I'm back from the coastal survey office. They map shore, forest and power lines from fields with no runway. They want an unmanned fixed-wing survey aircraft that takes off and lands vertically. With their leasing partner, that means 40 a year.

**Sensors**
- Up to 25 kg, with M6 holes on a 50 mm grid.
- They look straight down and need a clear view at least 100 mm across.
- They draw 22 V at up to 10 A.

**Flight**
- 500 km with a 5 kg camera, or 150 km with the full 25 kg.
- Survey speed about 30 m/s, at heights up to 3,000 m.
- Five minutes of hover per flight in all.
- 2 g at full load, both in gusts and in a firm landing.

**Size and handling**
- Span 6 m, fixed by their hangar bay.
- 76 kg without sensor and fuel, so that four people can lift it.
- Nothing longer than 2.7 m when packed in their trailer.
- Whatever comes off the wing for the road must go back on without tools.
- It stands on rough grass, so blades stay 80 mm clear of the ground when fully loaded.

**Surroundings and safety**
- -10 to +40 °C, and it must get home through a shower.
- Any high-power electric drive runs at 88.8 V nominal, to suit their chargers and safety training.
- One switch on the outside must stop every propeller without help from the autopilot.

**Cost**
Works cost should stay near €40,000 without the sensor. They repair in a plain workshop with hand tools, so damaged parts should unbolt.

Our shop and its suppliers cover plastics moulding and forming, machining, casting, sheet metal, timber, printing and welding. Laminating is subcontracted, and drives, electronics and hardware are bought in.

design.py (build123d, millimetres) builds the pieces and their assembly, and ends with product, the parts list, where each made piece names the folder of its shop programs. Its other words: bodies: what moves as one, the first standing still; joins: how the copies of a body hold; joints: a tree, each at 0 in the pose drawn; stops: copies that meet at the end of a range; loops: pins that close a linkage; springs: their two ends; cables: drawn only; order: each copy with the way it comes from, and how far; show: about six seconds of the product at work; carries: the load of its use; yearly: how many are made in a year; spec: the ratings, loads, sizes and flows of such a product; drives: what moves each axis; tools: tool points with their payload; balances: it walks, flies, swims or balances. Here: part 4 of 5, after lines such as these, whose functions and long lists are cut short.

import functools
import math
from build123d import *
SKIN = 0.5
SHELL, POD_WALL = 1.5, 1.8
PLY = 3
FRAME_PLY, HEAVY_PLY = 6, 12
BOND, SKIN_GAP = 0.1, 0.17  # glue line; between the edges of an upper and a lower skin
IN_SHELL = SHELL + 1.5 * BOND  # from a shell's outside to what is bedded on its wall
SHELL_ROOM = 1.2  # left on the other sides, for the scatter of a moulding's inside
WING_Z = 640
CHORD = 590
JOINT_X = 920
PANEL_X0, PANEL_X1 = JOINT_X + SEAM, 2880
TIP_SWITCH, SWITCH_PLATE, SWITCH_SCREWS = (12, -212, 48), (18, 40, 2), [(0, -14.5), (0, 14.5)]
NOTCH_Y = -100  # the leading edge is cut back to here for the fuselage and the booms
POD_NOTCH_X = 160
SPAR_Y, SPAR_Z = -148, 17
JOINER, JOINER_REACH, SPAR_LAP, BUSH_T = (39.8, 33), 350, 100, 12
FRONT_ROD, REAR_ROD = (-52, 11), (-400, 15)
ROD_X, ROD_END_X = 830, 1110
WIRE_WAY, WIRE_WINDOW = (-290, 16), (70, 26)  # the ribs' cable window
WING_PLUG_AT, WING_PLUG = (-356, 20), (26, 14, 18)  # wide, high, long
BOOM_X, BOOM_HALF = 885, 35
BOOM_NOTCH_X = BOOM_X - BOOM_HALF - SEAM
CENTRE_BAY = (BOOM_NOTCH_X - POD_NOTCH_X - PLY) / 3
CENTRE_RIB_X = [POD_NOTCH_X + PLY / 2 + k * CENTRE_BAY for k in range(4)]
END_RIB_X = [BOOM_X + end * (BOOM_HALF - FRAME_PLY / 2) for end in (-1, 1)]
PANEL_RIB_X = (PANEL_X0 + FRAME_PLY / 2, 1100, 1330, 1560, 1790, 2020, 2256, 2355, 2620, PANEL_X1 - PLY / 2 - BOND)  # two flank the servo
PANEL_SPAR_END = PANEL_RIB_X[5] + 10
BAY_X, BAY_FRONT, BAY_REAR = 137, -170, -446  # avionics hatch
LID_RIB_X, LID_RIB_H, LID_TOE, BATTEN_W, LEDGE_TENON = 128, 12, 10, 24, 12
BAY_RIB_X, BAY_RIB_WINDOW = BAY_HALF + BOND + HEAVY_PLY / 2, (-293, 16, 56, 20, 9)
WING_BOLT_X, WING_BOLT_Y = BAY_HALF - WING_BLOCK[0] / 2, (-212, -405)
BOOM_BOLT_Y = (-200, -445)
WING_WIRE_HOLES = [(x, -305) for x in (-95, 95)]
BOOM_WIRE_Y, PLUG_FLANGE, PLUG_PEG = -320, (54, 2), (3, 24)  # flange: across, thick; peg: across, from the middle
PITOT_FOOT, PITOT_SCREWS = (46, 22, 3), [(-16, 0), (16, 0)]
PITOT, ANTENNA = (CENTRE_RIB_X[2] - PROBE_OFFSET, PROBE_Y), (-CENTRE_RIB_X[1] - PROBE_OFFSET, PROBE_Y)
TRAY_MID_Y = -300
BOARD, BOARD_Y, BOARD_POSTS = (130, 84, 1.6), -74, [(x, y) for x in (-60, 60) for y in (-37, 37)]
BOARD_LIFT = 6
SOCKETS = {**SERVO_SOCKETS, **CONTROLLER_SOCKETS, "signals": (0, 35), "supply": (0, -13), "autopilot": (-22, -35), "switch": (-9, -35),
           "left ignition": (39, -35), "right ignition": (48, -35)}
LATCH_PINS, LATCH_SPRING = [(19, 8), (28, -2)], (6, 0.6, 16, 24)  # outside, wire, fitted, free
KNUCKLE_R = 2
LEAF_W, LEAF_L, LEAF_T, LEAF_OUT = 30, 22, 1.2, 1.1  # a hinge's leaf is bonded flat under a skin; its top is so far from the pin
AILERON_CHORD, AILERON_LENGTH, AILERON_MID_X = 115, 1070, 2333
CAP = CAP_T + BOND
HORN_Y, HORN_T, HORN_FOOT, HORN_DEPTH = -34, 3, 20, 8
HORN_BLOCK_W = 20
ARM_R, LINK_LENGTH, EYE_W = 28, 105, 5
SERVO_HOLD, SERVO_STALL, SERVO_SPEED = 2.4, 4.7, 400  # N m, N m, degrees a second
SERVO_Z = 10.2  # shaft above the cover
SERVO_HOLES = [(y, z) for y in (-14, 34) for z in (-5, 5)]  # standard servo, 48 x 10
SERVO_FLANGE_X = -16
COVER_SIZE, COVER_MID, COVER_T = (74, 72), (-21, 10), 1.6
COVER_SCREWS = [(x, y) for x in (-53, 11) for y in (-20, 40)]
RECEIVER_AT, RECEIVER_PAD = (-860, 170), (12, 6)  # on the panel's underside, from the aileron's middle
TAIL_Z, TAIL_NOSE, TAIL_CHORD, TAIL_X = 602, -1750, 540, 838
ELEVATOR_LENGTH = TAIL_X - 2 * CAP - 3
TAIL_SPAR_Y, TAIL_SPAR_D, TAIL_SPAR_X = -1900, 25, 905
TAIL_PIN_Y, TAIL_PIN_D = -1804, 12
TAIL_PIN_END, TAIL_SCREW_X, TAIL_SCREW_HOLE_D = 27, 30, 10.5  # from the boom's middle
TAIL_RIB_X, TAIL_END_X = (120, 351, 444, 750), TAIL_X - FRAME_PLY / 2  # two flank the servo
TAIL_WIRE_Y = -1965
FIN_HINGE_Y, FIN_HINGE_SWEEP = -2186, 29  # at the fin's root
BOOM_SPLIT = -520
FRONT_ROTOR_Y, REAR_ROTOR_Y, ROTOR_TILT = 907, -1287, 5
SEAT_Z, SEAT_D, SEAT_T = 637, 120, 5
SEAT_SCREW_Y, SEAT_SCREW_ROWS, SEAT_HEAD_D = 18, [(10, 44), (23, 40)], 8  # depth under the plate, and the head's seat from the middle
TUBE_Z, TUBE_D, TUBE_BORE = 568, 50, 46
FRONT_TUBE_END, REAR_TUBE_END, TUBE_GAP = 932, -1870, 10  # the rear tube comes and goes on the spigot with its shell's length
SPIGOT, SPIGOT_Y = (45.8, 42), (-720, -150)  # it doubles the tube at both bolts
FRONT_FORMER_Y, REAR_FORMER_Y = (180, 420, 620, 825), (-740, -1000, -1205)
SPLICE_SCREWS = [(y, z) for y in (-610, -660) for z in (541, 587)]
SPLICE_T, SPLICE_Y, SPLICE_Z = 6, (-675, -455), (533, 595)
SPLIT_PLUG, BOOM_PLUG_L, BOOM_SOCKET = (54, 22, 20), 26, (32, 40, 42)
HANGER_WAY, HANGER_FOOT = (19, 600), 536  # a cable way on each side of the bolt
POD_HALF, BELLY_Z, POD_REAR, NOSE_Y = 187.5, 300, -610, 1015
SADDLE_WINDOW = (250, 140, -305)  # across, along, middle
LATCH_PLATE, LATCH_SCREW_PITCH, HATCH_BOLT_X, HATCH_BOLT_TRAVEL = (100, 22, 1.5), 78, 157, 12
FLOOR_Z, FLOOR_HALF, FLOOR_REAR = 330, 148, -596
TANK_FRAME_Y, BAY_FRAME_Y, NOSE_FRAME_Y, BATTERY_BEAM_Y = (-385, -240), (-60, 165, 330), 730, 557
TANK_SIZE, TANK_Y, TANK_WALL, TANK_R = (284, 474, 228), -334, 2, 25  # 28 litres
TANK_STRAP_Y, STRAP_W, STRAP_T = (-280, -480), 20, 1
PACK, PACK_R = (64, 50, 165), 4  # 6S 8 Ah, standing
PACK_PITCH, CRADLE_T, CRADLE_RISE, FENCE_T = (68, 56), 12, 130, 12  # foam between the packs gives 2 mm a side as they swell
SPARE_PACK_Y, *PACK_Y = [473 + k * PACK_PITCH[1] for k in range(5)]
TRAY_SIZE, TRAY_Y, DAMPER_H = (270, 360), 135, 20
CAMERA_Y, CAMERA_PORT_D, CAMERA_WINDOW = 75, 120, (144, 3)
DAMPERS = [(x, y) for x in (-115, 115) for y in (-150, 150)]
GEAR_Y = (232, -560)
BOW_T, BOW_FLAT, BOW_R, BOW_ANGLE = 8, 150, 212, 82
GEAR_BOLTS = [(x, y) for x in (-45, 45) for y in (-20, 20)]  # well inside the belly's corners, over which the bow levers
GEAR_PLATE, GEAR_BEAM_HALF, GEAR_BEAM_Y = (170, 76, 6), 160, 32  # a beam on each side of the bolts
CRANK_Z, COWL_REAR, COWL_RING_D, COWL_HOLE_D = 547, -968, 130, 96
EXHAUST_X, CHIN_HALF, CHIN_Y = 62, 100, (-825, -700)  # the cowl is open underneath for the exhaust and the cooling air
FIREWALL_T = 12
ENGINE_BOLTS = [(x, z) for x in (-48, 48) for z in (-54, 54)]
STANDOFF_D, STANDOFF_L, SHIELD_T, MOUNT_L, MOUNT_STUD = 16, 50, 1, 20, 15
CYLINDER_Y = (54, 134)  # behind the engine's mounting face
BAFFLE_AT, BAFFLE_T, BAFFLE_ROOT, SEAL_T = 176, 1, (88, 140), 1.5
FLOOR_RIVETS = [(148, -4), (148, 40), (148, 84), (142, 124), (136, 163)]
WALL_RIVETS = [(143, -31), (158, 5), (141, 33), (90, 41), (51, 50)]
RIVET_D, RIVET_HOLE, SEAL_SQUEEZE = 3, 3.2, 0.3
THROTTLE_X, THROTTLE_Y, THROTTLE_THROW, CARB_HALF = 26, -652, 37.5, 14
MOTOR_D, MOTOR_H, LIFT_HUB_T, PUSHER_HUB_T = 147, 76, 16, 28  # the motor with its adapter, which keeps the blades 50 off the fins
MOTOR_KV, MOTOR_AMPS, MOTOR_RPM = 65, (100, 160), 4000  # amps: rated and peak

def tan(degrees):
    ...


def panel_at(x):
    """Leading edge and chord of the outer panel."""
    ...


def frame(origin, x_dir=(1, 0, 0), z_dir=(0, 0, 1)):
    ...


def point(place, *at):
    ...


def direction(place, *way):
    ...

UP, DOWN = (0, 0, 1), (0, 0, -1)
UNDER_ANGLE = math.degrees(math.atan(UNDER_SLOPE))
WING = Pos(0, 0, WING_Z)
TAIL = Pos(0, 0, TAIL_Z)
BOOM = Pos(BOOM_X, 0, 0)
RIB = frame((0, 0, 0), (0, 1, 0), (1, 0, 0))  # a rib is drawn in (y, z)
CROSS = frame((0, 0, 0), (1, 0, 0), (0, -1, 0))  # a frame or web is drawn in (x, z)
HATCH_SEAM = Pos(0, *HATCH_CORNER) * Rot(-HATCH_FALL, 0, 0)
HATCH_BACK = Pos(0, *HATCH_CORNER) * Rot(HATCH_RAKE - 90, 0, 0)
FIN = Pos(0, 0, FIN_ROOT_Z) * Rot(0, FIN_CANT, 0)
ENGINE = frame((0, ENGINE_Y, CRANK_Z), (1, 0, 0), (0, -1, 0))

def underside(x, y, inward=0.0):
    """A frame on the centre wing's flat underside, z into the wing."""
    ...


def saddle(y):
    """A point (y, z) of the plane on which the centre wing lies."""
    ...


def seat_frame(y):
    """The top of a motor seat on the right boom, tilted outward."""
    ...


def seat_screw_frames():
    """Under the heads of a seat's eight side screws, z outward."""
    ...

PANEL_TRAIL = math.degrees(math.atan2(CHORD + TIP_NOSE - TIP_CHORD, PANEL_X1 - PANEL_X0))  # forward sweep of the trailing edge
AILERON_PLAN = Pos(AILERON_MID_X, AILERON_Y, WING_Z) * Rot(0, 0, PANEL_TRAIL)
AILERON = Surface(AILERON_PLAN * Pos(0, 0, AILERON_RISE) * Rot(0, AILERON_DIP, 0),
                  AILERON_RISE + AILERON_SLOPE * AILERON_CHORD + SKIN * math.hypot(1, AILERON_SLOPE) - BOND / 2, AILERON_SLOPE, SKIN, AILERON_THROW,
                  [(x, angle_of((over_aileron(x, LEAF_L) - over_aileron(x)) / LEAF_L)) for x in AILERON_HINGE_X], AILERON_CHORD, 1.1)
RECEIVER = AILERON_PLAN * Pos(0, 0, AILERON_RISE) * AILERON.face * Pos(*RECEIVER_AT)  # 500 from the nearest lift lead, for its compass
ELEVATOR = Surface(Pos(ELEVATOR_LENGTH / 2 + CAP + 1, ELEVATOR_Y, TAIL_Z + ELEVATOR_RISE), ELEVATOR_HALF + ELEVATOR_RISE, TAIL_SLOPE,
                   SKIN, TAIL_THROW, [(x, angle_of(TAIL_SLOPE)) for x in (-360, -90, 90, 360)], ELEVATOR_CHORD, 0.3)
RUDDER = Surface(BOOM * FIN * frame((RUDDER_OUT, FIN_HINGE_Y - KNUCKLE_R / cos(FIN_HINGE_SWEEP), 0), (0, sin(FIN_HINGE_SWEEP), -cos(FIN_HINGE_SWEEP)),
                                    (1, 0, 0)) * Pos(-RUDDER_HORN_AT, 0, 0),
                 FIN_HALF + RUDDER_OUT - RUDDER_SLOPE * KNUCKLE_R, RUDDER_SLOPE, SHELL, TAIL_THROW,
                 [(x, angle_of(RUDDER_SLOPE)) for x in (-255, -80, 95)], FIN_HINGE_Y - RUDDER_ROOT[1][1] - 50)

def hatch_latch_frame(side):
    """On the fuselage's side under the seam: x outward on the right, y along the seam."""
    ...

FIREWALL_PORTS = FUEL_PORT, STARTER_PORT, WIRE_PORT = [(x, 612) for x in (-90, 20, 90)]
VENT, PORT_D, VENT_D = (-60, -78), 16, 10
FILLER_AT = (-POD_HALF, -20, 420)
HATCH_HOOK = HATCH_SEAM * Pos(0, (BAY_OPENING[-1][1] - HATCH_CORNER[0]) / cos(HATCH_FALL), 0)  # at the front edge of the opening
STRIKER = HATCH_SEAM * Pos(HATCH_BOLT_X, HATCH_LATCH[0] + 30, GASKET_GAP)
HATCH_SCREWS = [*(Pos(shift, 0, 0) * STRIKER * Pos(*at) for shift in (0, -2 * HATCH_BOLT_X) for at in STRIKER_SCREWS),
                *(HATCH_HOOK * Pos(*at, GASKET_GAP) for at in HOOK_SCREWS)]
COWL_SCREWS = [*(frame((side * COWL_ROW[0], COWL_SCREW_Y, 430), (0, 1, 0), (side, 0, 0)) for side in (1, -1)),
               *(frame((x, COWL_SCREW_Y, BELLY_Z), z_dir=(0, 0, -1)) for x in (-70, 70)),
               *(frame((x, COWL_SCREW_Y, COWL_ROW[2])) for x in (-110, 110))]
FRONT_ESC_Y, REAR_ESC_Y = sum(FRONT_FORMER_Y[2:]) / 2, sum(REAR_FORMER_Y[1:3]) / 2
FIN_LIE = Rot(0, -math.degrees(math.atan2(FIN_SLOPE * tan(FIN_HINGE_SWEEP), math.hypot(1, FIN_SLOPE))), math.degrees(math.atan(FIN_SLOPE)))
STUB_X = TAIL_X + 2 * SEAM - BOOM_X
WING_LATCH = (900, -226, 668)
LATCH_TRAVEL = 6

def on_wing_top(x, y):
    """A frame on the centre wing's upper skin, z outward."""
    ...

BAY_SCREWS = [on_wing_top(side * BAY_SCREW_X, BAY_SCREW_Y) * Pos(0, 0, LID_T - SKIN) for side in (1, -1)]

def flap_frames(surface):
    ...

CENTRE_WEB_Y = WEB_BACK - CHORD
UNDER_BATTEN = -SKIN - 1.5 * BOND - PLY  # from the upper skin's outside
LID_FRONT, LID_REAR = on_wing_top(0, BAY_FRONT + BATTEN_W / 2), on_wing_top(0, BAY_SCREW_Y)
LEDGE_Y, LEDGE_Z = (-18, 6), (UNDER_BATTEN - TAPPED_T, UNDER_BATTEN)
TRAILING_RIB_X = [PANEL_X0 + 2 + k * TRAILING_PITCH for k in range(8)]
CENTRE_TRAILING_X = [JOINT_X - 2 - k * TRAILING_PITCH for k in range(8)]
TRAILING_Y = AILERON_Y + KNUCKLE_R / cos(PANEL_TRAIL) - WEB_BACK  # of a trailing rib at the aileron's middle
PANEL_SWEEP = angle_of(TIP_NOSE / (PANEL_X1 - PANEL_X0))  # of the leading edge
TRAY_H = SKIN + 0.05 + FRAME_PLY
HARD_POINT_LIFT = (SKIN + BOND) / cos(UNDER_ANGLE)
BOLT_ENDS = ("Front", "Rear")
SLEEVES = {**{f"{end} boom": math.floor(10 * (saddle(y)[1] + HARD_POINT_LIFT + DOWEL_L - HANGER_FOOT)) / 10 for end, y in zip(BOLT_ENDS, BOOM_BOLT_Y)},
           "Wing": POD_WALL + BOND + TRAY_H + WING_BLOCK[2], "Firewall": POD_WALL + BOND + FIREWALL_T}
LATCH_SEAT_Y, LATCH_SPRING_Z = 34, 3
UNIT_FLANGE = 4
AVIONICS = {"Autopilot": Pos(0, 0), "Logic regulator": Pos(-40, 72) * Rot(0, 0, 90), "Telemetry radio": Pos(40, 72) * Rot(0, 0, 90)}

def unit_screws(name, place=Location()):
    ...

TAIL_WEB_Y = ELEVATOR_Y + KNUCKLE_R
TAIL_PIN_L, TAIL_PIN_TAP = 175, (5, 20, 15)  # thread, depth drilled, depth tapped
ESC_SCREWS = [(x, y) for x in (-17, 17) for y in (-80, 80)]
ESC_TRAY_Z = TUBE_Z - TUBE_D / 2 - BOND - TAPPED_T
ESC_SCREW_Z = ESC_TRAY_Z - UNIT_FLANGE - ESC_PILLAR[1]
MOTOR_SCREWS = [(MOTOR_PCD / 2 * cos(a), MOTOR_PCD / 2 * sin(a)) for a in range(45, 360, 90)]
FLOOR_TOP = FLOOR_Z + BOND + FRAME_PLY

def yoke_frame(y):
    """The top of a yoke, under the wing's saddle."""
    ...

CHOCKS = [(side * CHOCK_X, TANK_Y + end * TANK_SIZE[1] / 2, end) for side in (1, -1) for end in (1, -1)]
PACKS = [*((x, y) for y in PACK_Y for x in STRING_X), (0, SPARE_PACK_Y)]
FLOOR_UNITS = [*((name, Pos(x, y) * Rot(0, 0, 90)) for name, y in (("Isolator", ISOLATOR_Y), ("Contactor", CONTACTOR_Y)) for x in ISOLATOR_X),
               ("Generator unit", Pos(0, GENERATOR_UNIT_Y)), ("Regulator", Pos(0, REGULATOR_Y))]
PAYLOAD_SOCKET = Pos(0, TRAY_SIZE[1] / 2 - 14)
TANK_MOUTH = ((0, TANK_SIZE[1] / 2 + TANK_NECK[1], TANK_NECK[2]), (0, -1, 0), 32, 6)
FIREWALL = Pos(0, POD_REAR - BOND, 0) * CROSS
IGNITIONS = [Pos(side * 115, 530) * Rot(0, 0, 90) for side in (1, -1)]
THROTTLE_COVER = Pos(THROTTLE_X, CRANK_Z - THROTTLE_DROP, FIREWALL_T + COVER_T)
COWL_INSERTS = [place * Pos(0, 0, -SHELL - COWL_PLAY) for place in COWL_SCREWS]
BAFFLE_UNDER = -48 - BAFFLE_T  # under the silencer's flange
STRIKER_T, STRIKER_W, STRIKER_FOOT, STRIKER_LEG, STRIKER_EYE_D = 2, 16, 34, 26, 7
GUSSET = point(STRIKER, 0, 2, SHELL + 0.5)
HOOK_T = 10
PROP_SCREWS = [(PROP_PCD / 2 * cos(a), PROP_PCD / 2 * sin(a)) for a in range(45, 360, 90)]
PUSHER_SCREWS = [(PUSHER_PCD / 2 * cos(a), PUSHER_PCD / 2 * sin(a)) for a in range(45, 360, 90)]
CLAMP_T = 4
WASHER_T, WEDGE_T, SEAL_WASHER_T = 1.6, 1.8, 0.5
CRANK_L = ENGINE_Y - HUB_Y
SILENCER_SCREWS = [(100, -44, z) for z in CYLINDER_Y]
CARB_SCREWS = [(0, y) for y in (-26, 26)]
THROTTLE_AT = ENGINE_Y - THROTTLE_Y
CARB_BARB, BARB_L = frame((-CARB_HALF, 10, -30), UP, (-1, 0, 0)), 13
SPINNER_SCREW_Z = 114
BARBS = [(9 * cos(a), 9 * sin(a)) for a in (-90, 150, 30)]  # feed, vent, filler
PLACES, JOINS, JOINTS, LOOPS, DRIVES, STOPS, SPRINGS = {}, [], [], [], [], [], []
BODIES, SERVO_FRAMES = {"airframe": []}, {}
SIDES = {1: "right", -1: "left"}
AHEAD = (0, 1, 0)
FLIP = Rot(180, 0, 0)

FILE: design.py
def across(side, vector):
    x, y, z = vector
    return [side * x, y, z]

def sided(side, place, flip="X"):
    """A frame of the right side, taken to the given side; the piece is symmetric along its flip axis, or is the mirrored piece."""
    if side > 0:
        return place
    x_dir, z_dir = [Vector(across(side, direction(place, *axis))) * (-1 if flip == name else 1) for name, axis in (("X", (1, 0, 0)), ("Z", UP))]
    return frame(across(side, point(place)), x_dir, z_dir)


def put(name, place, body=None, bond=(), how="glue"):
    PLACES.setdefault(name, []).append(place)
    copy = f"{name}-{len(PLACES[name])}"
    if body:
        BODIES.setdefault(body, []).append(copy)
    JOINS.extend([copy, other, how] for other in bond)
    return copy


def step(copies, *moves, **more):
    """Copies come to their place by straight moves, which are listed from that place outward."""
    copies, moves = [copies] if isinstance(copies, str) else list(copies), [Vector(*move) for move in moves]
    way = {"path": [list(move) for move in moves]} if len(moves) > 1 else {"from": list(moves[0].normalized()),
                                                                           "travel": moves[0].length} if moves else {}
    return {"put": copies, **way, **more}


def group(name, steps, *moves, **more):
    return [{"group": name, "steps": steps}, step("@" + name, *moves, **more)]


def fasten(name, places, travel, body=None, then=(), **join):
    """Screws, nuts or washers, each along its own z axis."""
    ways = {}
    for place in places:
        ways.setdefault(tuple(round(v, 6) for v in direction(place, 0, 0, travel)), []).append(put(name, place, body, **join))
    return [step(copies, way, *then) for way, copies in ways.items()]


def inserts(places, host):
    return fasten("Insert", places, 20, bond=[host])


def locked(name, size, places, travel, body=None):
    """Screws on wedge-lock washers."""
    return [*fasten(f"Wedge washer M{size}", places, travel, body), *fasten(name, [place * Pos(0, 0, WEDGE_T) for place in places], travel, body)]


def riveted_seal(name, side, place, rivets):
    """A baffle's seal. Each rivet, as it is set, draws a washer into the rubber."""
    seats = [sided(side, place * Pos(*at, SEAL_SQUEEZE - SEAL_T / 2) * FLIP) for at in rivets]
    return [step(put(name, sided(side, place, "Z")), direction(seats[0], 0, 0, 20)), *fasten("Seal washer", seats, 10),
            *fasten("Seal rivet", [seat * Pos(0, 0, SEAL_WASHER_T) for seat in seats], 10)]


def servo_drive(joint, by, ratio=1):
    DRIVES.append({"joint": joint, "by": by, "rated": round(SERVO_HOLD * ratio, 1), "peak": round(SERVO_STALL * ratio, 1),
                   "speed": round(SERVO_SPEED / ratio)})


def hinge_joint(name, on, place, axis=(1, 0, 0), **more):
    JOINTS.append({"name": name, "type": "hinge", "on": on, "moves": name, "at": list(point(place)), "axis": list(direction(place, *axis)), **more})


def slide_joint(name, place, travel, copy, stop):
    JOINTS.append({"name": name, "type": "slide", "on": "airframe", "moves": name, "at": list(point(place)),
                   "axis": list(direction(place, 0, math.copysign(1, travel), 0)), "range": [0, abs(travel)]})
    STOPS.extend({"joint": name, "at": end, "between": [copy, stop]} for end in (0, abs(travel)))


def screwed_unit(name, place, host, travel=40):
    return [*inserts(unit_screws(name, place), host), step(put(name, place), direction(place, 0, 0, travel)),
            *fasten("Unit screw", unit_screws(name, place * Pos(0, 0, UNIT_FLANGE)), travel)]


def servo_module(name, at, hand, arm_turn=0):
    """A servo on its cover. at takes a frame from the cover's into the aircraft's."""
    shaft = Pos(0, 0, SERVO_Z)
    cover = put("Servo cover " + SIDES[hand], at(Location()))
    servo, arm = put("Servo", at(shaft, "Z")), put("Servo arm", at(shaft * Rot(arm_turn, 0, 0), "Y"), name + " servo")
    hinge_joint(name + " servo", "airframe", at(shaft))
    SERVO_FRAMES[name] = at(shaft, "Z")
    screws = [at(Pos(SERVO_FLANGE_X + 2.5, y, SERVO_Z + z) * Rot(0, 90, 0)) for y, z in SERVO_HOLES]
    return [step(cover), step([servo, arm], direction(at(shaft), 0, 0, 60)), *fasten("Servo screw", screws, 50)], [servo, arm]


def linkage(name, at, start, end, way=None):
    """The pushrod from the horn or lever at start to the servo's arm at end."""
    run = end - start
    eye = Pos(HORN_T / 2 + BOND + EYE_W / 2, 0, 0)
    place = at(eye * Pos(start) * Rot(math.degrees(math.atan2(run.Z, run.Y)), 0, 0), "Z")
    steps = [step(put("Pushrod", place, name + " pushrod"), way or direction(place, 30, 0, 0))]
    hinge_joint(name + " pushrod", name, place)
    LOOPS.append({"between": [name + " pushrod", name + " servo"], "at": list(point(place, 0, LINK_LENGTH, 0)),
                  "axis": list(direction(place, 1, 0, 0))})
    for pin, body in ((start, name), (end, name + " servo")):
        steps += fasten("Link screw", [at(Pos(pin) * Pos(HORN_T / 2 + 2 * BOND + EYE_W, 0, 0) * Rot(0, 90, 0))], 20, body)
        steps += fasten("Lock nut", [at(Pos(pin) * Pos(-HORN_T / 2, 0, 0) * Rot(0, -90, 0))], 6, body)
    return steps


def cover_rails(on_cover, skin, sideways=False):
    """The two rails that a flush cover is screwed to; in a closed shell they go in through its window."""
    inward, steps = direction(on_cover(Location()), *UP), []
    for x, turn in ((COVER_SCREWS[0][0], 180), (COVER_SCREWS[2][0], 0)):
        place = on_cover(Pos(x, COVER_MID[1]) * Rot(0, 0, turn), "Y")
        steps.append(step(put("Servo rail", place, bond=[skin]), *([direction(place, -30, 0, 0), inward * -60] if sideways else [inward * 60])))
    return steps


def closed_by_cover(name, steps, on_cover):
    return [*group(name, steps, direction(on_cover(Location()), 0, 0, -60)),
            *fasten("Cover screw", [on_cover(Pos(*xy, -COVER_T) * FLIP) for xy in COVER_SCREWS], 20)]


def control_surface(kind, surface, side, skin, hinge_skin, handed=1):
    """Steps that bond the servo's rails, and steps that hang the surface and connect its servo."""
    name = f"{SIDES[side]} {kind}"
    hinged = lambda local, flip="X": sided(side, surface.hinge * local, flip)
    at = lambda local, flip="X": hinged(sided(handed, local, flip), flip)
    on_cover = lambda local, flip="X": at(surface.servo * local, flip)
    rails = cover_rails(on_cover, skin, kind == "rudder")
    piece = put(f"Rudder {SIDES[side]}" if kind == "rudder" else kind.capitalize(), hinged(Location()), name)
    parts, holder = [step(piece)], piece
    if kind != "rudder":
        half = {"aileron": AILERON_LENGTH, "elevator": ELEVATOR_LENGTH}[kind] / 2
        holder = put(f"{kind.capitalize()} block", hinged(Location()), name, [piece])
        parts.append(step(holder, direction(hinged(Location()), half + HORN_BLOCK_W, 0, 0)))
        for end, x in ((1, half + BOND), (-1, -half - CAP)):
            parts.append(step(put(f"{kind.capitalize()} cap", Pos(direction(hinged(Location()), x, 0, 0)) * hinged(Location()) * RIB, name, [piece]),
                              direction(hinged(Location()), 20 * end, 0, 0)))
    parts.append(step(put("Horn", at(surface.horn * RIB, "Z"), name, [holder]), direction(hinged(Location()), 0, 0, -30)))
    for (x, rise), flap in zip(surface.hinges, flap_frames(surface)):
        parts.append(step([put("Hinge leaf", hinged(Pos(x, 0, 0) * Rot(rise, 0, 0)), bond=[hinge_skin]),
                           put("Hinge flap", hinged(flap), name, [piece])], direction(hinged(flap), 0, 30, 0)))
    hinge_joint(name, "airframe", hinged(Location()), range=[-surface.throw, surface.throw])
    module, drive = servo_module(name, on_cover, side * handed)
    servo_drive(name, drive, surface.ratio)
    leaves = surface.hinge * Rot(max(rise for _, rise in surface.hinges), 0, 0)
    out = across(side, direction(leaves, -LEAF_L * tan(FIN_HINGE_SWEEP) * (kind == "rudder"), -LEAF_L, 0))
    aft = (0, -200, 0) if kind == "rudder" else direction(hinged(Location()), 0, -200, 0)
    return rails, [*group(name, parts, out, aft), *closed_by_cover(name + " servo", module, on_cover),
                   *linkage(name, at, surface.pin, point(surface.arm, 0, 0, -ARM_R))]


def receiver(side, skin):
    """Steps that bond the rails, and steps that fit a satellite receiver on its cover."""
    on_cover = lambda local, flip="X": sided(side, RECEIVER * local, flip)
    middle = on_cover(Pos(*COVER_MID))
    unit = middle * Pos(0, 0, RECEIVER_PAD[1]) * Rot(0, 0, 90)
    steps = [step(put("Receiver cover", middle)), step(put("Satellite receiver", unit), direction(unit, 0, 0, 30)),
             *fasten("Servo screw", unit_screws("Satellite receiver", unit * Pos(0, 0, UNIT_FLANGE)), 30)]
    return cover_rails(on_cover, skin), closed_by_cover(f"{SIDES[side]} receiver", steps, on_cover)


def facing(way, x, y, z):
    """For a plug whose face is at x, and whose back points along the span."""
    return frame((x, y, z), (0, way, 0), (way, 0, 0))


def along_span(side, x, y, z):
    """For a tube that starts at x and runs outboard."""
    return sided(side, Pos(x, y, z) * Rot(0, 90, 0))


def boom_bolt_frame(side, y):
    """On the lower skin's inside, over a boom's bolt."""
    return Pos(0, 0, HARD_POINT_LIFT) * Pos(side * BOOM_X, *saddle(y)) * Rot(-UNDER_ANGLE, 0, 0)


def along_spar(side, x):
    return along_span(side, x, SPAR_Y, WING_Z + SPAR_Z)


def wing_latch(side, rib_):
    name, place = f"{SIDES[side]} wing latch", Pos(across(side, WING_LATCH))
    housing, bolt = put("Latch housing", place, bond=[rib_]), put("Latch bolt", place * RIB, name)
    spring = put("Latch spring", place * Pos(0, LATCH_SEAT_Y, LATCH_SPRING_Z) * Rot(-90, 0, 0))
    pins = [put("Latch pin", place * Pos(-13, y, z) * Rot(0, 90, 0), bond=[housing]) for y, z in LATCH_PINS]
    slide_joint(name, place, LATCH_TRAVEL, bolt, pins[0])
    SPRINGS.append({"copy": spring, "from": [name, list(point(place, 0, LATCH_SEAT_Y, LATCH_SPRING_Z))],
                    "to": ["airframe", list(point(place, 0, LATCH_SEAT_Y + LATCH_SPRING[2], LATCH_SPRING_Z))]})
    return group(name, [step(housing), *group(name + " bolt", [step(bolt), step(spring, (0, 20, 0))], (0, 0, 40)), step(pins, (40, 0, 0))],
                 (0, 0, 100))


def probe(name, at, hosts):
    place = underside(*at)
    return [step(put("Pitot plate", place * Pos(0, 0, SKIN + 0.05), bond=hosts), (0, 0, 100)), *fasten(name, [place], -40),
            *fasten("Unit screw", [place * Pos(*xy, -PITOT_FOOT[2]) * FLIP for xy in PITOT_SCREWS], 20)]


def avionics_bay(lower, upper, bay_ribs):
    tray = put("Avionics tray", TRAY_TOP * Pos(0, 0, -FRAME_PLY), bond=[lower, *bay_ribs])
    blocks = [put("Wing block", underside(side * WING_BOLT_X, y, TRAY_H), bond=[tray, bay_rib]) for side, bay_rib in zip(SIDES, bay_ribs)
              for y in WING_BOLT_Y]
    posts = [TRAY_TOP * Pos(x, BOARD_Y + y) for x, y in BOARD_POSTS]
    return [step(tray, (0, 0, 120)), step(blocks, (0, 0, 100)), *fasten("Wing grommet", [underside(*at) for at in WING_WIRE_HOLES], 90),
            *(step_ for name, place in AVIONICS.items() for step_ in screwed_unit(name, TRAY_TOP * place, tray, 90)),
            *inserts(posts, tray), *fasten("Board spacer", posts, 80), step(put("Board", TRAY_TOP * Pos(0, BOARD_Y, BOARD_LIFT)), (0, 0, 80)),
            *fasten("Board screw", [post * Pos(0, 0, BOARD_LIFT + BOARD[2]) for post in posts], 80),
            step(put("Lid sill", WING * LID_FRONT * Pos(0, 0, UNDER_BATTEN), bond=[upper, *bay_ribs]), (0, 0, 60))]


def centre_wing():
    lower = put("Centre lower skin", WING)
    upper = put("Centre upper skin", WING, bond=[lower])
    skins = [lower, upper]
    spar = put("Centre spar", along_spar(1, -BOOM_NOTCH_X))
    web = put("Centre web", WING * Pos(0, CENTRE_WEB_Y + PLY / 2, 0) * CROSS, bond=skins)
    ledge = put("Lid ledge", WING * LID_REAR * Pos(0, 0, LEDGE_Z[0]))
    skeleton, fittings, bay_ribs, trailing, noses, under, over = [step(spar)], [], [], [], [], [], []
    for side, word in SIDES.items():
        out = Vector(side, 0, 0)
        noses.append(put("Centre nose strip", WING * Pos(side * (POD_NOTCH_X + BOOM_NOTCH_X) / 2, 0, 0) * RIB, bond=skins))
        bay_ribs.append(put("Bay rib", WING * Pos(side * BAY_RIB_X, 0, 0) * RIB, bond=[spar, web, ledge, *skins]))
        ribs = [put("Centre rib", WING * Pos(side * x, 0, 0) * RIB, bond=[spar, web, noses[-1], *skins]) for x in CENTRE_RIB_X]
        socket = put("Joiner socket", along_spar(side, JOINT_X - JOINER_REACH))
        bushes = [put("Spar bush", along_spar(side, x), bond=[spar, socket]) for x in (JOINT_X - JOINER_REACH, BOOM_NOTCH_X - BUSH_T)]
        ends = [put("End rib", WING * Pos(side * x, 0, 0) * RIB, bond=[socket, web, *skins]) for x in END_RIB_X]
        skeleton += [step([bay_ribs[-1], *ribs], out * 800), *([step(ledge, out * -20)] if side > 0 else []),
                     *group(f"{word} socket", [step(socket), step(bushes, out * -300)], out * 300), step(ends, out * 100)]
        for k, x in enumerate(CENTRE_RIB_X[:-1]):
            middle = WING * Pos(side * (x + CENTRE_BAY / 2), 0, 0)
            under.append(put("Centre probe core" if k == 1 else "Centre lower core", middle, bond=[lower, spar, *ribs[k:k + 2]]))
            over.append(put("Centre upper core", middle, bond=[upper, *ribs[k:k + 2]]))
        trailing += [put("Centre trailing rib", WING * Pos(side * x, -CHORD, 0) * RIB, bond=[*skins, web]) for x in CENTRE_TRAILING_X]
        plug = put("Wing plug", facing(-side, side * JOINT_X, WING_PLUG_AT[0], WING_Z + WING_PLUG_AT[1]), bond=ends[-1:])
        fittings += [step(put("Boom notch wall", WING * Pos(side * BOOM_X, NOTCH_Y - PLY / 2, 0) * CROSS, bond=[lower, *ends]), (0, 0, 120)),
                     step([put("Hard point", boom_bolt_frame(side, y), bond=[lower, *ends]) for y in BOOM_BOLT_Y], (0, 0, 100)),
                     step(put("Boom socket", underside(side * BOOM_X, BOOM_WIRE_Y), bond=[lower, *ends]), (0, 0, 100)),
                     step(plug, out * -7, (0, 0, 80)), *wing_latch(side, ends[-1]),
                     *(probe("Pitot probe", PITOT, [lower, ribs[2]]) if side > 0 else probe("Antenna", ANTENNA, [lower, ribs[1]]))]
    fittings.append(step(put("Fuselage notch wall", WING * Pos(0, NOTCH_Y - PLY / 2, 0) * CROSS, bond=skins), (0, 0, 120)))
    return [step(lower), step(noses + under, (0, 0, 80)), *group("centre skeleton", [*skeleton, step(web, (0, -30, 0))], (0, 0, 120)),
            step(trailing, (0, 0, 80)), *fittings, *avionics_bay(lower, upper, bay_ribs),
            *group("centre top", [step(upper), step(over, (0, 0, -80))], (0, 0, 120))]


TRAY_TOP = underside(0, TRAY_MID_Y, TRAY_H)


def avionics_lid():
    lid = put("Avionics lid", WING)
    bar = put("Lid bar", WING * LID_REAR * Pos(0, 0, UNDER_BATTEN), bond=[lid])
    ribs = [put("Lid rib", WING * Pos(side * LID_RIB_X, 0, 0) * RIB, bond=[lid, bar]) for side in SIDES]
    steps = [step(lid), *(step(copies, (0, 0, -30)) for copies in (bar, ribs, put("Lid core", WING, bond=[lid, *ribs])))]
    return [*group("lid", steps, (0, -LID_TOE - 2, 0.5), (0, 0, 80),
                   turn={"at": list(point(WING * on_wing_top(0, BAY_FRONT))), "axis": [1, 0, 0], "angle": -4}),
            *fasten("Lid screw", [WING * place for place in BAY_SCREWS], 20)]


def stop_switch():
    """It comes off the left tip's top with its plate."""
    x, y, z = TIP_SWITCH
    place = Pos(-PANEL_X1 - x, y, WING_Z + z)
    top = place * Pos(0, 0, SWITCH_PLATE[2])
    unit = [step(put("Switch plate", place)), step(put("Arming switch", place), (0, 0, -30)), *fasten("Switch nut", [top], 30)]
    return [*group("stop switch", unit, (0, 0, 40)), *fasten("Servo screw", [top * Pos(*at) for at in SWITCH_SCREWS], 20)]


def outer_panel(side):
    word, out = SIDES[side], Vector(side, 0, 0)
    lower = put(f"Panel lower skin {word}", WING)
    upper = put(f"Panel upper skin {word}", WING, bond=[lower])
    skins, middle = [lower, upper], (PANEL_X0 + PANEL_X1) / 2
    cores = [put(f"Panel {half} core {word}", WING, bond=[skin]) for half, skin in zip(("lower", "upper"), skins)]
    nose = put("Panel nose strip", sided(side, WING * Pos(middle, panel_at(middle)[0], 0) * Rot(0, 0, PANEL_SWEEP) * RIB, "Z"), bond=skins)
    spar = put("Panel spar", along_spar(side, PANEL_X0))
    tip_spar = put("Tip spar", along_spar(side, PANEL_SPAR_END - SPAR_LAP), bond=[spar])
    web = put("Panel web", sided(side, AILERON_PLAN * Pos(0, KNUCKLE_R + PLY / 2, 0) * CROSS, "Z"), bond=skins)
    ribs = [put(f"Panel rib {k + 1}", WING * Pos(side * x, 0, 0) * RIB,
                bond=[spar if x < PANEL_SPAR_END else tip_spar, web, *cores, *(skins if x in PANEL_RIB_X[::9] else [])])
            for k, x in enumerate(PANEL_RIB_X)]
    rods = [put("Wing rod", along_span(side, ROD_X, y, WING_Z + z), bond=ribs[:2]) for y, z in (FRONT_ROD, REAR_ROD)]
    plug = put("Wing plug", facing(side, side * PANEL_X0, WING_PLUG_AT[0], WING_Z + WING_PLUG_AT[1]), bond=ribs[:1])
    skeleton = [step(spar), step(tip_spar, out * (SPAR_LAP + 20)), step(ribs[0], out * -20),
                step([put("Latch tongue", sided(side, Pos(WING_LATCH), "Z"), bond=ribs[:1]), plug], out * 2100), step(ribs[1:], out * 1900),
                step(put("Joiner tube", along_spar(side, JOINT_X - JOINER_REACH), bond=[spar]), out * -400), step(rods, out * -700),
                step(web, (0, -30, 0))]
    trailing = [put("Trailing rib", WING * Pos(side * x, TRAILING_Y + (x - PLY / 2 - AILERON_MID_X) * tan(PANEL_TRAIL), 0) * RIB, bond=[lower, web])
                for x in TRAILING_RIB_X]
    (rails, aileron), (more_rails, satellite) = control_surface("aileron", AILERON, side, lower, upper), receiver(side, lower)
    steps = [step(lower), *rails, *more_rails, step([nose, cores[0]], (0, 0, 80)), *group(f"{word} skeleton", skeleton, (0, 0, 120)),
             step(trailing, (0, 0, 80)), *group(f"{word} top", [step(upper), step(cores[1], (0, 0, -80))], (0, 0, 120)),
             step(put(f"Wing tip {word}", Pos(side * PANEL_X1, 0, WING_Z), bond=[tip_spar, ribs[-1]]), out * 50),
             *(stop_switch() if side < 0 else []), *aileron, *satellite]
    return group(f"{word} panel", steps, out * 400, aside={BODIES[f"{word} wing latch"][0]: [0, LATCH_TRAVEL, 0]})


def tailplane():
    lower = put("Tail lower skin", TAIL)
    upper = put("Tail upper skin", TAIL, bond=[lower])
    skins = [lower, upper]
    cores = [put(f"Tail {half} core", TAIL, bond=[skin]) for half, skin in zip(("lower", "upper"), skins)]
    nose = put("Tail nose strip", TAIL * Pos(0, TAIL_NOSE, 0) * RIB, bond=skins)
    spar = put("Tail spar", along_span(1, -TAIL_SPAR_X, TAIL_SPAR_Y, TAIL_Z))
    web = put("Tail web", TAIL * Pos(0, TAIL_WEB_Y + PLY / 2, 0) * CROSS, bond=skins)
    skeleton, rails, elevators = [step(spar)], [], []
    for side in SIDES:
        ribs = [*(put("Tail rib", TAIL * Pos(side * x, 0, 0) * RIB, bond=[spar, web, nose, upper, *cores]) for x in TAIL_RIB_X),
                put("Tail end rib", TAIL * Pos(side * TAIL_END_X, 0, 0) * RIB, bond=[spar, web, nose, *skins])]
        pin = put("Tail pin", along_span(side, BOOM_X + TAIL_PIN_END - TAIL_PIN_L, TAIL_PIN_Y, TAIL_Z), bond=ribs[-2:])
        plug = put("Tail plug", facing(-side, side * (BOOM_X + STUB_X), TAIL_WIRE_Y, TAIL_Z), bond=ribs[-1:])
        skeleton += [step(ribs, (side * 800, 0, 0)), step(pin, (side * 200, 0, 0)), step(plug, (-side * 12, 0, 0), (0, 0, 60))]
        rail_steps, elevator_steps = control_surface("elevator", ELEVATOR, side, lower, upper)
        rails += rail_steps
        elevators += elevator_steps
    return [step(lower), *rails, step([nose, cores[0]], (0, 0, 80)), *group("tail skeleton", [*skeleton, step(web, (0, -30, 0))], (0, 0, 100)),
            *group("tail top", [step(upper), step(cores[1], (0, 0, -80))], (0, 0, 100)), *elevators]


PROPELLER_STEPS = []


def lift_unit(side, end, y):
    """Seat and motor go in and out as one, held on the yokes by eight side screws; the propeller comes last of all."""
    name, seat = f"{end} {SIDES[side]} rotor", sided(side, BOOM * seat_frame(y))
    motor = [put("Motor stator", seat), put("Motor rotor", seat, name)]
    up = direction(seat, 0, 0, 80)
    hand = side * (1 if end == "front" else -1)
    hinge_joint(name, "airframe", seat, (0, 0, hand))
    rated, peak = [round(amps * 60 / (math.tau * MOTOR_KV), 1) for amps in MOTOR_AMPS]  # hover asks 14 N m, and 405 N of thrust 21
    DRIVES.append({"joint": name, "by": motor, "rated": rated, "peak": peak, "speed": MOTOR_RPM * 6})
    hub = seat * Pos(0, 0, MOTOR_H)
    PROPELLER_STEPS.extend([step(put("Propeller CCW" if hand > 0 else "Propeller CW", hub, name), up),
                            step(put("Propeller clamp", hub * Pos(0, 0, LIFT_HUB_T), name), up),
                            *locked("Propeller screw", 4, [hub * Pos(*at, LIFT_HUB_T + CLAMP_T) for at in PROP_SCREWS], 40, name)])
    unit = [step(put("Motor seat", seat)), step(motor, up), *fasten("Motor screw", [seat * Pos(*at, -SEAT_T) * FLIP for at in MOTOR_SCREWS], 50)]
    return [*group(name, unit, up), *fasten("Seat screw", [seat * place for place in seat_screw_frames()], 30)]


def boom_core(side, way, start, former_y, controller_y):
    """The carbon tube with its formers, and the controller's tray between two of them."""
    at = Pos(side * BOOM_X, 0, 0)
    core = put("Front boom tube" if way > 0 else "Rear boom tube", at * Pos(0, start, TUBE_Z) * Rot(-90, 0, 0))
    formers = {y: put("Former", at * Pos(0, y, 0) * CROSS, bond=[core]) for y in former_y}
    tapes = [put("Former tape", at * Pos(0, y + FRAME_PLY / 2, 0) * CROSS, bond=[former]) for y, former in formers.items()]
    tray = put("Controller tray", at * Pos(0, controller_y, ESC_TRAY_Z),
               bond=[former for y, former in formers.items() if abs(y - controller_y) < 110])
    return core, [step(core), step(formers.values(), (0, 1300, 0)), step(tapes, in_place="wound"), step(tray, (0, 0, -60))]


def split_plug(side, way, host):
    """Half of the split's connector: the front one is bonded on its tube, the rear one under its bridge."""
    return step(put("Split plug", Pos(side * BOOM_X, BOOM_SPLIT, TUBE_Z) * Rot(0, 0, 90 - 90 * way), bond=[host]), (0, 0, 40 * way))


def motor_yokes(side, y, core):
    """They are lowered through the seat's mouth, and the tube is pushed through them."""
    seat = BOOM * seat_frame(y)
    yokes = [put("Motor yoke", sided(side, seat * Pos(0, end * SEAT_SCREW_Y, 0) * CROSS, "Z"), bond=[core]) for end in (1, -1)]
    return step(yokes, across(side, direction(seat, 0, 0, 120)))


def controller(side, y):
    at = Pos(side * BOOM_X, y, 0)
    return [step(put("Controller", at * Pos(0, 0, ESC_TRAY_Z) * FLIP), (0, 0, -60)), step(put("Controller cover", at), (0, 0, -60)),
            *fasten("Controller screw", [at * Pos(*xy, ESC_SCREW_Z) * FLIP for xy in ESC_SCREWS], 50)]


def front_boom(side):
    word, at = SIDES[side], Pos(side * BOOM_X, 0, 0)
    shell = put(f"Front boom {word}", at)
    core, steps = boom_core(side, 1, FRONT_TUBE_START, FRONT_FORMER_Y, FRONT_ESC_Y)
    hangers = [put(f"{end} hanger", at * Pos(0, y, 0), bond=[core, *held]) for end, y, held in zip(BOLT_ENDS, BOOM_BOLT_Y, ([], [shell]))]
    spigot = put("Boom spigot", at * Pos(0, SPIGOT_Y[0], TUBE_Z) * Rot(-90, 0, 0), bond=[core])
    steps += [step(hangers, (0, -360, 0)), step(spigot, (0, -400, 0)), split_plug(side, 1, core)]
    sleeves = [put(f"{end} boom sleeve", at * Pos(0, y, HANGER_FOOT), bond=[hanger_]) for end, y, hanger_ in zip(BOLT_ENDS, BOOM_BOLT_Y, hangers)]
    splice = put("Splice plate", Pos(side * (BOOM_X - BOOM_HALF + SHELL + 0.05 + SPLICE_T / 2) - SPLICE_T / 2, 0, 0) * RIB, bond=[shell])
    fittings = [step(sleeves, (0, 0, -140)), step(splice, (0, -280, 0)),
                *fasten("Boom plug", [underside(side * BOOM_X, BOOM_WIRE_Y)], 40, bond=[shell]),
                *controller(side, FRONT_ESC_Y), *lift_unit(side, "front", FRONT_ROTOR_Y)]
    return group(f"{word} front boom", [step(shell), motor_yokes(side, FRONT_ROTOR_Y, core), *group(f"{word} front core", steps, (0, -1500, 0)),
                                        *fittings], (0, 230, 0))


def rear_boom(side):
    word, at = SIDES[side], Pos(side * BOOM_X, 0, 0)
    shell = put(f"Rear boom {word}", at)
    core, steps = boom_core(side, -1, REAR_TUBE_END, REAR_FORMER_Y, REAR_ESC_Y)
    bridge = put("Plug bridge", at * Pos(0, BOOM_SPLIT - SPLIT_PLUG[1] + HEAVY_PLY, 0) * CROSS, bond=[shell])
    inside = [step(put(f"Tail block {word}", at, bond=[core, shell]), (side * (SHELL + SHELL_ROOM - IN_SHELL), 0, 0), (0, 1450, 0)),
              motor_yokes(side, REAR_ROTOR_Y, core), *group(f"{word} rear core", steps, (0, 1450, 0)),
              *group(f"{word} split plug", [step(bridge), split_plug(side, -1, bridge)], (0, 40, 0))]
    root = put(f"Fin root {word}", at, bond=[shell])
    fin = put(f"Fin {word}", sided(side, BOOM * FIN * FIN_LIE.inverse()), bond=[root])
    fins = [step(put("Ventral fin", at, bond=[shell]), (0, 0, -120)), step(root, (-side * 35, 0, 100)),
            step(fin, across(side, direction(FIN, 0, 0, 50))),
            *fasten("Tail socket", [facing(side, side * (BOOM_X + STUB_X), TAIL_WIRE_Y, TAIL_Z)], -30, bond=[root])]
    fittings = [*controller(side, REAR_ESC_Y), *lift_unit(side, "rear", REAR_ROTOR_Y)]
    rails, rudder = control_surface("rudder", RUDDER, side, fin, fin, handed=-1)
    return [*group(f"{word} rear boom", [step(shell), *inside, *fittings, *fins, *rails, *rudder], (side * 150, 0, 0)),
            *fasten("Tail screw", [along_span(side, BOOM_X + TAIL_SCREW_X, TAIL_PIN_Y, TAIL_Z)], 25)]


FRONT_TUBE_START = BOOM_SPLIT + TUBE_GAP / 2


def booms_and_tail():
    """Each front boom is pushed on its rear boom by itself; the whole frame then goes up under the wing, on the four sleeves."""
    steps = [*tailplane(), *(step_ for build in (rear_boom, front_boom) for side in SIDES for step_ in build(side))]
    splices = [sided(side, BOOM * Pos(-BOOM_HALF, y, z) * Rot(0, -90, 0)) for side in SIDES for y, z in SPLICE_SCREWS]
    steps += [*fasten("Washer", splices, 20), *fasten("Splice screw", [place * Pos(0, 0, WASHER_T) for place in splices], 20)]
    bolts = {end: [Pos(side * BOOM_X, y, HANGER_FOOT) * FLIP for side in SIDES] for end, y in zip(BOLT_ENDS, BOOM_BOLT_Y)}
    return [*group("booms and tail", steps, (0, 0, -300)),
            *(step_ for end, places in bolts.items()
              for step_ in (*fasten("Large washer", places, 50), *fasten(f"{end} boom bolt", [place * Pos(0, 0, WASHER_T) for place in places], 150)))]


def out_of_bay(y, middle=400):
    """From y along the fuselage, and up through the hatch's opening."""
    return [(0, middle - y, 0), (0, 0, 450)]


def out_of_saddle(y):
    return [(0, SADDLE_WINDOW[2] - y, 0), (0, 0, 420)]

def landing_gear(fuselage):
    steps, beams = [], {}
    for y, ends in zip(GEAR_Y, (("Front", "Front"), ("Rear", "Middle"))):
        out = out_of_saddle(y) if y < 0 else [(0, 0, 450)]
        plate_ = put("Gear plate", Pos(0, y, BELLY_Z + POD_WALL + 0.05), bond=[fuselage])
        steps += [step(plate_, (0, 0, 30), *out), step(put("Gear bow", Pos(0, y, BELLY_Z)), (0, 0, -320)),
                  *fasten("Gear bolt", [Pos(x, y + dy, BELLY_Z - BOW_T) * FLIP for x, dy in GEAR_BOLTS], 50)]
        for end, at in zip(ends, (y - GEAR_BEAM_Y, y + GEAR_BEAM_Y)):
            beams.setdefault(y, []).append(put(f"{end} gear beam", Pos(0, at, 0) * CROSS, bond=[plate_, fuselage]))
            steps.append(step(beams[y][-1], (0, 0, 40), *out_of_bay(at)))
    return steps, beams


def fuselage_frames(fuselage):
    """The yokes go in askew and are turned square. Each half frame goes in at the middle and is pushed to its side."""
    steps, frames = [], {}
    for y, end in zip(WING_BOLT_Y[::-1], ("Rear", "Front")):
        steps.append(step(put(f"{end} yoke", yoke_frame(y) * CROSS, bond=[fuselage]), (0, 0, -50), *out_of_bay(y),
                          turn={"at": list(point(yoke_frame(y))), "axis": list(direction(yoke_frame(y), *UP)), "angle": 40}))
    for y in (*TANK_FRAME_Y, *BAY_FRAME_Y):
        for side in sorted(SIDES):
            frames.setdefault(y, [])
            frames[y].append(put("Frame", sided(side, Pos(0, y + side * (FRAME_PLY + BOND) / 2, 0) * CROSS, "Z"), bond=[fuselage, *frames[y]]))
            steps.append(step(frames[y][-1], (-side * 45, 0, 40), *out_of_bay(y)))
    return steps, frames


def fuel_tank(frames, beams):
    floor = put("Tank floor", Pos(0, 0, FLOOR_Z + BOND),
                bond=[*beams[GEAR_Y[1]], *frames[TANK_FRAME_Y[0]], *frames[TANK_FRAME_Y[1]], frames[BAY_FRAME_Y[0]][0]])
    middle = Pos(0, TANK_Y, FLOOR_TOP + TANK_SIZE[2] / 2)
    tank, mouth = put("Tank", middle), middle * Pos(TANK_MOUTH[0]) * Rot(-90, 0, 0)
    stopper = put("Tank stopper", mouth, bond=[tank], how="press")  # swollen by its screw once it is in
    clips = fasten("Hose clip", [mouth * Pos(*at, 8) for at in BARBS], 20, bond=[stopper], how="clamp")
    straps = [put("Tank strap", Pos(0, y, FLOOR_TOP), bond=[tank, floor], how="tie") for y in TANK_STRAP_Y]  # drawn tight in a buckle
    chocks = [put("Tank chock", Pos(x, y, FLOOR_TOP) * Rot(0, 0, 90 - 90 * end) * RIB, bond=[floor]) for x, y, end in CHOCKS]
    steps = [step(floor), step(chocks, (0, 0, 30)), *group("tank", [step(tank), step(stopper, (0, 30, 0)), *clips], (0, 0, 80)),
             step(straps, in_place="tied")]
    return [*group("tank floor", steps, (0, 0, 2), *out_of_bay((FLOOR_REAR + BAY_FRAME_Y[0]) / 2, 440)),
            *fasten("Vent grommet", [Pos(*VENT, BELLY_Z)], -20)]


PAYLOAD_TOP = Pos(0, TRAY_Y, FLOOR_TOP + DAMPER_H + FRAME_PLY)


def payload_bay(frames, beams):
    posts = [Pos(x, TRAY_Y + y, FLOOR_TOP) for x, y in DAMPERS]
    floor = put("Bay floor", Pos(0, 0, FLOOR_Z + BOND),
                bond=[frames[BAY_FRAME_Y[0]][1], *frames[BAY_FRAME_Y[1]], *beams[GEAR_Y[0]], frames[BAY_FRAME_Y[2]][0]])
    tray = put("Payload tray", PAYLOAD_TOP * Pos(0, 0, -FRAME_PLY))
    steps = [step(floor), *fasten("Damper", posts, 30), *fasten("Damper screw", [post * Pos(0, 0, -FRAME_PLY) * FLIP for post in posts], 20),
             step(tray, (0, 0, 30)), *fasten("Damper screw", [post * Pos(0, 0, DAMPER_H + FRAME_PLY) for post in posts], 20),
             *screwed_unit("Payload socket", PAYLOAD_TOP * PAYLOAD_SOCKET, tray)]
    return group("payload tray", steps, (0, 0, 10), *out_of_bay(TRAY_Y))


def battery_bay(fuselage, frames):
    """The straps are threaded through the floor before it goes in."""
    beams = [put(name, Pos(0, y, 0) * CROSS, bond=[fuselage]) for name, y in (("Nose frame", NOSE_FRAME_Y), ("Battery beam", BATTERY_BEAM_Y))]
    floor, top = put("Battery floor", Pos(0, 0, FLOOR_Z + BOND), bond=[frames[BAY_FRAME_Y[2]][1], *beams]), Pos(0, 0, FLOOR_TOP)
    low, high = put("Battery cradle", top, bond=[floor]), put("Battery cradle", top * Pos(0, 0, CRADLE_RISE))
    packs = [put("Battery", top * Pos(*at), bond=[low, high], how="press") for at in PACKS]
    straps = [put(name, top * Pos(0, y), bond=[high, floor], how="tie")  # drawn tight over the packs in a buckle
              for y, name in (*((y, "Row strap") for y in PACK_Y), (SPARE_PACK_Y, "Pack strap"))]
    steps = [step(floor), step(put("Battery fence", top, bond=[floor]), (0, 0, 30)), step(low, (0, 0, 30)),
             *(step_ for name, place in FLOOR_UNITS for step_ in screwed_unit(name, top * place, floor)),
             step(packs, (0, 0, 30)), step(high, (0, 0, 60)), step(straps, in_place="tied")]
    return [*(step(beam, (0, -100, 0), (0, 0, 450)) for beam in beams), *group("battery floor", steps, (0, 0, 450))]


def firewall(fuselage):
    inside = [Pos(x, POD_REAR + POD_WALL, CRANK_Z + z) * Rot(-90, 0, 0) for x, z in ENGINE_BOLTS]
    out = [(0, 0, 300)]
    face = FIREWALL * Pos(0, 0, FIREWALL_T)
    wall = put("Firewall", FIREWALL, bond=[fuselage])
    drilled_wall = [step(wall), *inserts([*COWL_INSERTS, *(FIREWALL * THROTTLE_COVER * Pos(*xy, -COVER_T) for xy in COVER_SCREWS)], wall)]
    return [*group("firewall", drilled_wall, (0, -50, 0)), *fasten("Firewall sleeve", [place * FLIP for place in inside], 30),
            *fasten("Large washer", inside, 303, then=out),
            *fasten("Firewall bolt", [place * Pos(0, 0, WASHER_T) for place in inside], 303, then=out),
            *fasten("Standoff", [face * Pos(x, CRANK_Z + z) for x, z in ENGINE_BOLTS], 30),
            *fasten("Firewall grommet", [face * Pos(*at) * FLIP for at in FIREWALL_PORTS], -30),
            *(step_ for place in IGNITIONS for step_ in screwed_unit("Ignition unit", face * place, wall, 100))]


def engine():
    at = Pos(0, -BOND, 0) * ENGINE
    cover = FIREWALL * THROTTLE_COVER
    module, drive = servo_module("throttle", lambda local, flip="X": cover * local, 1, 180)
    lever_at = at * Pos(THROTTLE_X, 0, THROTTLE_AT)
    hinge_joint("throttle", "airframe", lever_at, range=[-THROTTLE_THROW, THROTTLE_THROW])
    servo_drive("throttle", drive)
    unit = [put("Engine", at), put("Crankshaft", at, "pusher")]
    hinge_joint("pusher", "airframe", at * Pos(0, 0, CRANK_L), UP)
    DRIVES.append({"joint": "pusher", "by": unit, "rated": 20, "peak": 21, "speed": 7500 * 6})
    carburettor = put("Carburettor", at)
    steps = [step(unit), step([carburettor, put("Throttle lever", lever_at * FLIP, "throttle")], (0, 70, 0)),
             *fasten("Hose clip", [at * CARB_BARB * Pos(0, 0, 5)], 20, bond=[carburettor], how="clamp"),
             *fasten("Carburettor screw", [at * Pos(*xy, -6) * FLIP for xy in CARB_SCREWS], 70)]
    silencers = []
    for side, word in SIDES.items():
        baffle = [step(put(f"Baffle {word}", at)),
                  *riveted_seal("Floor seal", side, at * Pos(0, BAFFLE_UNDER + BAFFLE_T + SEAL_T / 2, 0) * CROSS, FLOOR_RIVETS),
                  *riveted_seal("Wall seal", side, at * Pos(0, 0, BAFFLE_AT - SEAL_T / 2), WALL_RIVETS)]
        silencers += [step(put("Silencer", at * Pos(side * EXHAUST_X, -44, sum(CYLINDER_Y) / 2) * Rot(0, 90 - 90 * side, 0)), (0, 0, -60)),
                      *group(f"{word} baffle", baffle, (side * 150, 0, 0)),
                      *locked("Silencer screw", 5, [at * Pos(side * x, BAFFLE_UNDER, z) * Rot(90, 0, 0) for x, _, z in SILENCER_SCREWS], 200)]
    plane = Pos(THROTTLE_X, 0, 0)
    ends = [point(plane.inverse() * place, 0, 0, ARM_R) for place in (lever_at, cover * Pos(0, 0, SERVO_Z))]
    shield = FIREWALL * Pos(0, CRANK_Z, FIREWALL_T + STANDOFF_L)
    return [*group("throttle servo", module, (0, -80, 0)), *fasten("Cover screw", [cover * Pos(*xy) for xy in COVER_SCREWS], 80),
            step(put("Heat shield", shield), (0, -30, 0)), *fasten("Engine mount", [shield * Pos(*xy, SHIELD_T) for xy in ENGINE_BOLTS], 30),
            *group("engine", steps, (0, -120, 0)),
            *fasten("Engine nut", [at * Pos(x, y, 6) for x, y in ENGINE_BOLTS], 300),
            *linkage("throttle", lambda local, flip="X": plane * local, *ends, (0, 0, 250)), *silencers]


def cowl_and_pusher():
    """The propeller faces forward, so that it pushes as the crank turns anticlockwise, seen from behind."""
    hub = Pos(0, -BOND, 0) * ENGINE * Pos(0, 0, CRANK_L)
    face = hub * Pos(0, 0, CLAMP_T + PUSHER_HUB_T)
    stack = (("Spinner plate", hub), ("Pusher propeller", face * FLIP), ("Pusher clamp", face))
    return [step(put("Cowl", Location()), (0, -420, 0)), *fasten("Cowl screw", COWL_SCREWS, 20),
            *(step(put(name, place, "pusher"), (0, -80, 0)) for name, place in stack),
            *locked("Pusher bolt", 6, [face * Pos(*at, CLAMP_T) for at in PUSHER_SCREWS], 70, "pusher"),
            step(put("Spinner", hub * Pos(0, 0, CLAMP_T), "pusher"), (0, -80, 0)),
            *fasten("Spinner screw", [hub * Pos(0, 0, CLAMP_T + SPINNER_SCREW_Z)], 110, "pusher")]


def hatch_latches(fuselage):
    filler = Pos(FILLER_AT) * Rot(0, -90, 0)
    valve = put("Filler valve", filler)
    steps = [step(put("Gasket", HATCH_SEAM, bond=[fuselage]), (0, 0, 250)),
             step(valve, (-40, 0, 0)), *fasten("Thin nut", [filler * Pos(0, 0, -POD_WALL) * FLIP], 60, then=out_of_bay(FILLER_AT[1], 260)),
             *fasten("Hose clip", [filler * Pos(0, 0, -14) * FLIP], 60, then=out_of_bay(FILLER_AT[1], 260), bond=[valve], how="clamp")]
    for side, word in SIDES.items():
        place, name = hatch_latch_frame(side) * Rot(0, 90 - 90 * side, 0), f"{word} hatch latch"
        unit = [put("Hatch latch", place), put("Hatch bolt", place, name)]
        slide_joint(name, place, -HATCH_BOLT_TRAVEL, *unit[::-1])
        JOINTS[-1]["holds_by"] = unit
        face = place * frame((0, 0, 0), AHEAD, (1, 0, 0))
        steps += [step(unit, (-side * 60, 0, 0), (0, 100, 0), (0, 0, 250)), step(put("Latch plate", face), (side * 20, 0, 0)),
                  *fasten("Latch screw", [face * Pos(end * LATCH_SCREW_PITCH / 2, 0, LATCH_PLATE[2]) for end in (1, -1)], 20)]
    return steps


def hatch():
    shell = put("Hatch", Location())
    steps = [step(shell), *(step(put("Hatch gusset", sided(side, Pos(0, GUSSET.Y, 0) * CROSS, "Z"), bond=[shell]), (-side * 80, 0, 0), (0, 100, 0),
                                 (0, 0, -150)) for side in SIDES)]
    fittings = [*(put("Striker", Pos(shift, 0, 0) * STRIKER) for shift in (0, -2 * HATCH_BOLT_X)), put("Hatch hook", HATCH_HOOK)]
    steps += [step(fittings, (0, 0, -40)), *fasten("Striker screw", [place * Pos(0, 0, -STRIKER_T) * FLIP for place in HATCH_SCREWS[:4]], 30),
              *fasten("Hook screw", [place * Pos(0, 0, -HOOK_T) * FLIP for place in HATCH_SCREWS[4:]], 30)]
    for place in HATCH_SCREWS:
        steps += fasten("Lock nut", [place * Pos(0, 0, SHELL)], 8, then=[(-point(place).X, 500 - point(place).Y, 30), (0, 0, -150)])
    aside = {BODIES[f"{word} hatch latch"][0]: list(direction(HATCH_SEAM, 0, -HATCH_BOLT_TRAVEL, 0)) for word in SIDES.values()}
    return group("hatch", steps, direction(HATCH_BACK, 0, -32, 0), (0, 0, 300), aside=aside)


def aircraft():
    fuselage = put("Fuselage", Location())
    camera = step(put("Camera window", Pos(0, CAMERA_Y, BELLY_Z + POD_WALL + BOND), bond=[fuselage]), (0, 0, 60), *out_of_bay(CAMERA_Y))
    (gear_steps, beams), (frame_steps, frames) = landing_gear(fuselage), fuselage_frames(fuselage)
    steps = [step(fuselage), camera, *gear_steps, *firewall(fuselage), *frame_steps, *fuel_tank(frames, beams), *payload_bay(frames, beams),
             *battery_bay(fuselage, frames), *hatch_latches(fuselage), *engine(), *group("centre wing", centre_wing(), (0, -110, 17), (0, 0, 250))]
    sleeves = [yoke_frame(y) * Pos(side * WING_BOLT_X, 0, 0) for side in SIDES for y in WING_BOLT_Y]
    bolts = [place * Pos(0, 0, SLEEVES["Wing"]) for place in sleeves]
    steps += [*fasten("Wing sleeve", sleeves, 120), *fasten("Washer", bolts, 100),
              *fasten("Wing bolt", [place * Pos(0, 0, WASHER_T) for place in bolts], 110), *avionics_lid(), *cowl_and_pusher(), *booms_and_tail()]
    return [*steps, *(step_ for side in SIDES for step_ in outer_panel(side)), *hatch(), *PROPELLER_STEPS]


ORDER = aircraft()


# ================================================================ cables and hoses
# Lift rails, four of 88.8 V: a string of four 6S packs, 60 A in hover and 120 A at peak, through its isolator, fuse and contactor
#   to one 200 A controller by two leads of 10 mm2; three phases of 8 mm2 go on to the motor. The motors have no brake or encoder.
# Main rail, 22.2 V: the engine's 500 W starter-generator feeds it through the generator unit, and the seventeenth pack floats on it.
#   The pack cranks the engine, and alone lasts two hours. The unit has a fuse for each outlet: servo regulator 20 A, payload socket 10 A,
#   logic regulator 2 A, arming switch 3 A. One sleeve takes three phases of 6 mm2 and the choke's two cores to the engine.
# Servo rail, 7.4 V 35 A: from the regulator by two leads of 6 mm2 to the board's XT60. Seven servos (1 A, 4 A stalled) and the ignition
#   ask 29.6 A at the most. Each servo has its own 5 A fuse, keyed socket and three-core lead.
# Ignition, 7.4 V 1.6 A: through its own fuse and two transistors in series, one for the arming switch and one for the autopilot.
#   Each unit has a two-core supply, a Hall sensor's lead and two high-tension leads.
# Logic rail, 5 V 3 A: from the logic regulator to the autopilot, whose second inlet the board backs up from the servo rail. The autopilot
#   feeds two satellite receivers, the radio and the airspeed sensor: 0.58 A in all, of the backup's 1 A. One loom brings its eleven outputs
#   to the board, and a two-core lead takes the throttle signal to each controller.
# Stop: the arming switch's first pole feeds the four contactors' coils and the enable inputs of the servo regulator and the starter.
#   Its second pole takes the board's 5 V to the first ignition transistor and to an input of the autopilot. Off, it cuts every drive by wire.
#   It stands on the left wing tip, and each of its four wires has two of the 17 pins in the panel's plugs.
# CAN: each contactor reports its string's voltage, current and temperature to the autopilot, and the generator unit those of the main rail.
# Field joints: keyed blind-mate plugs part the leads at the outer panels, under the booms' saddles, at the booms' splits and at the
#   tailplane's ends. The centre wing comes off with its leads unplugged at the contactors and in the avionics bay.
CABLES = []
STARTER_D, POWER_D, PHASE_D, LEAD_D, HOSE_D, BEND = 9, 6, 5, 3, 6, 3.2
RED, BLACK, SIGNAL, HOSE = "red rubber", "black rubber", "#c8781e plastic", "#d9c84a plastic"
POLES = {1: RED, -1: BLACK}
PACK_TOP = FLOOR_TOP + PACK[2] + 8
OVER_TANK_Z = FLOOR_TOP + TANK_SIZE[2] + 10
WAY_Z = WING_Z + WIRE_WAY[1]
BESIDE_TUBE = (TUBE_D / 2 + BOOM_HALF - SHELL) / 2


def cable(d, finish, *corners):
    """Straight runs between corners, each of which is turned at BEND diameters."""
    corners = [Vector(corner) for corner in corners]
    ways = [(b - a).normalized() for a, b in zip(corners, corners[1:])]
    through = [(corners[0], ways[0])]
    for corner, before, after in zip(corners[1:], ways, ways[1:]):
        reach = BEND * d * tan(before.get_angle(after) / 2)
        through += [(corner - before * reach, before), (corner + after * reach, after)] if reach > 0.1 else []
    CABLES.append({"d": d, "finish": finish, "through": [["airframe", list(at), list(way)] for at, way in [*through, (corners[-1], ways[-1])]]})


def on_side(side, corners, x=0):
    return [Vector(across(side, Vector(corner) + (x, 0, 0))) for corner in corners]


def rising(place, x, y, z, to):
    """Out of a socket, up to a height in its frame."""
    return [point(place, x, y, z), point(place, x, y, to)]


def from_board(name, shift=0, to=34):
    x, y = SOCKETS[name]
    return rising(TRAY_TOP, x + shift, BOARD_Y + y, BOARD_LIFT + BOARD[2], to)
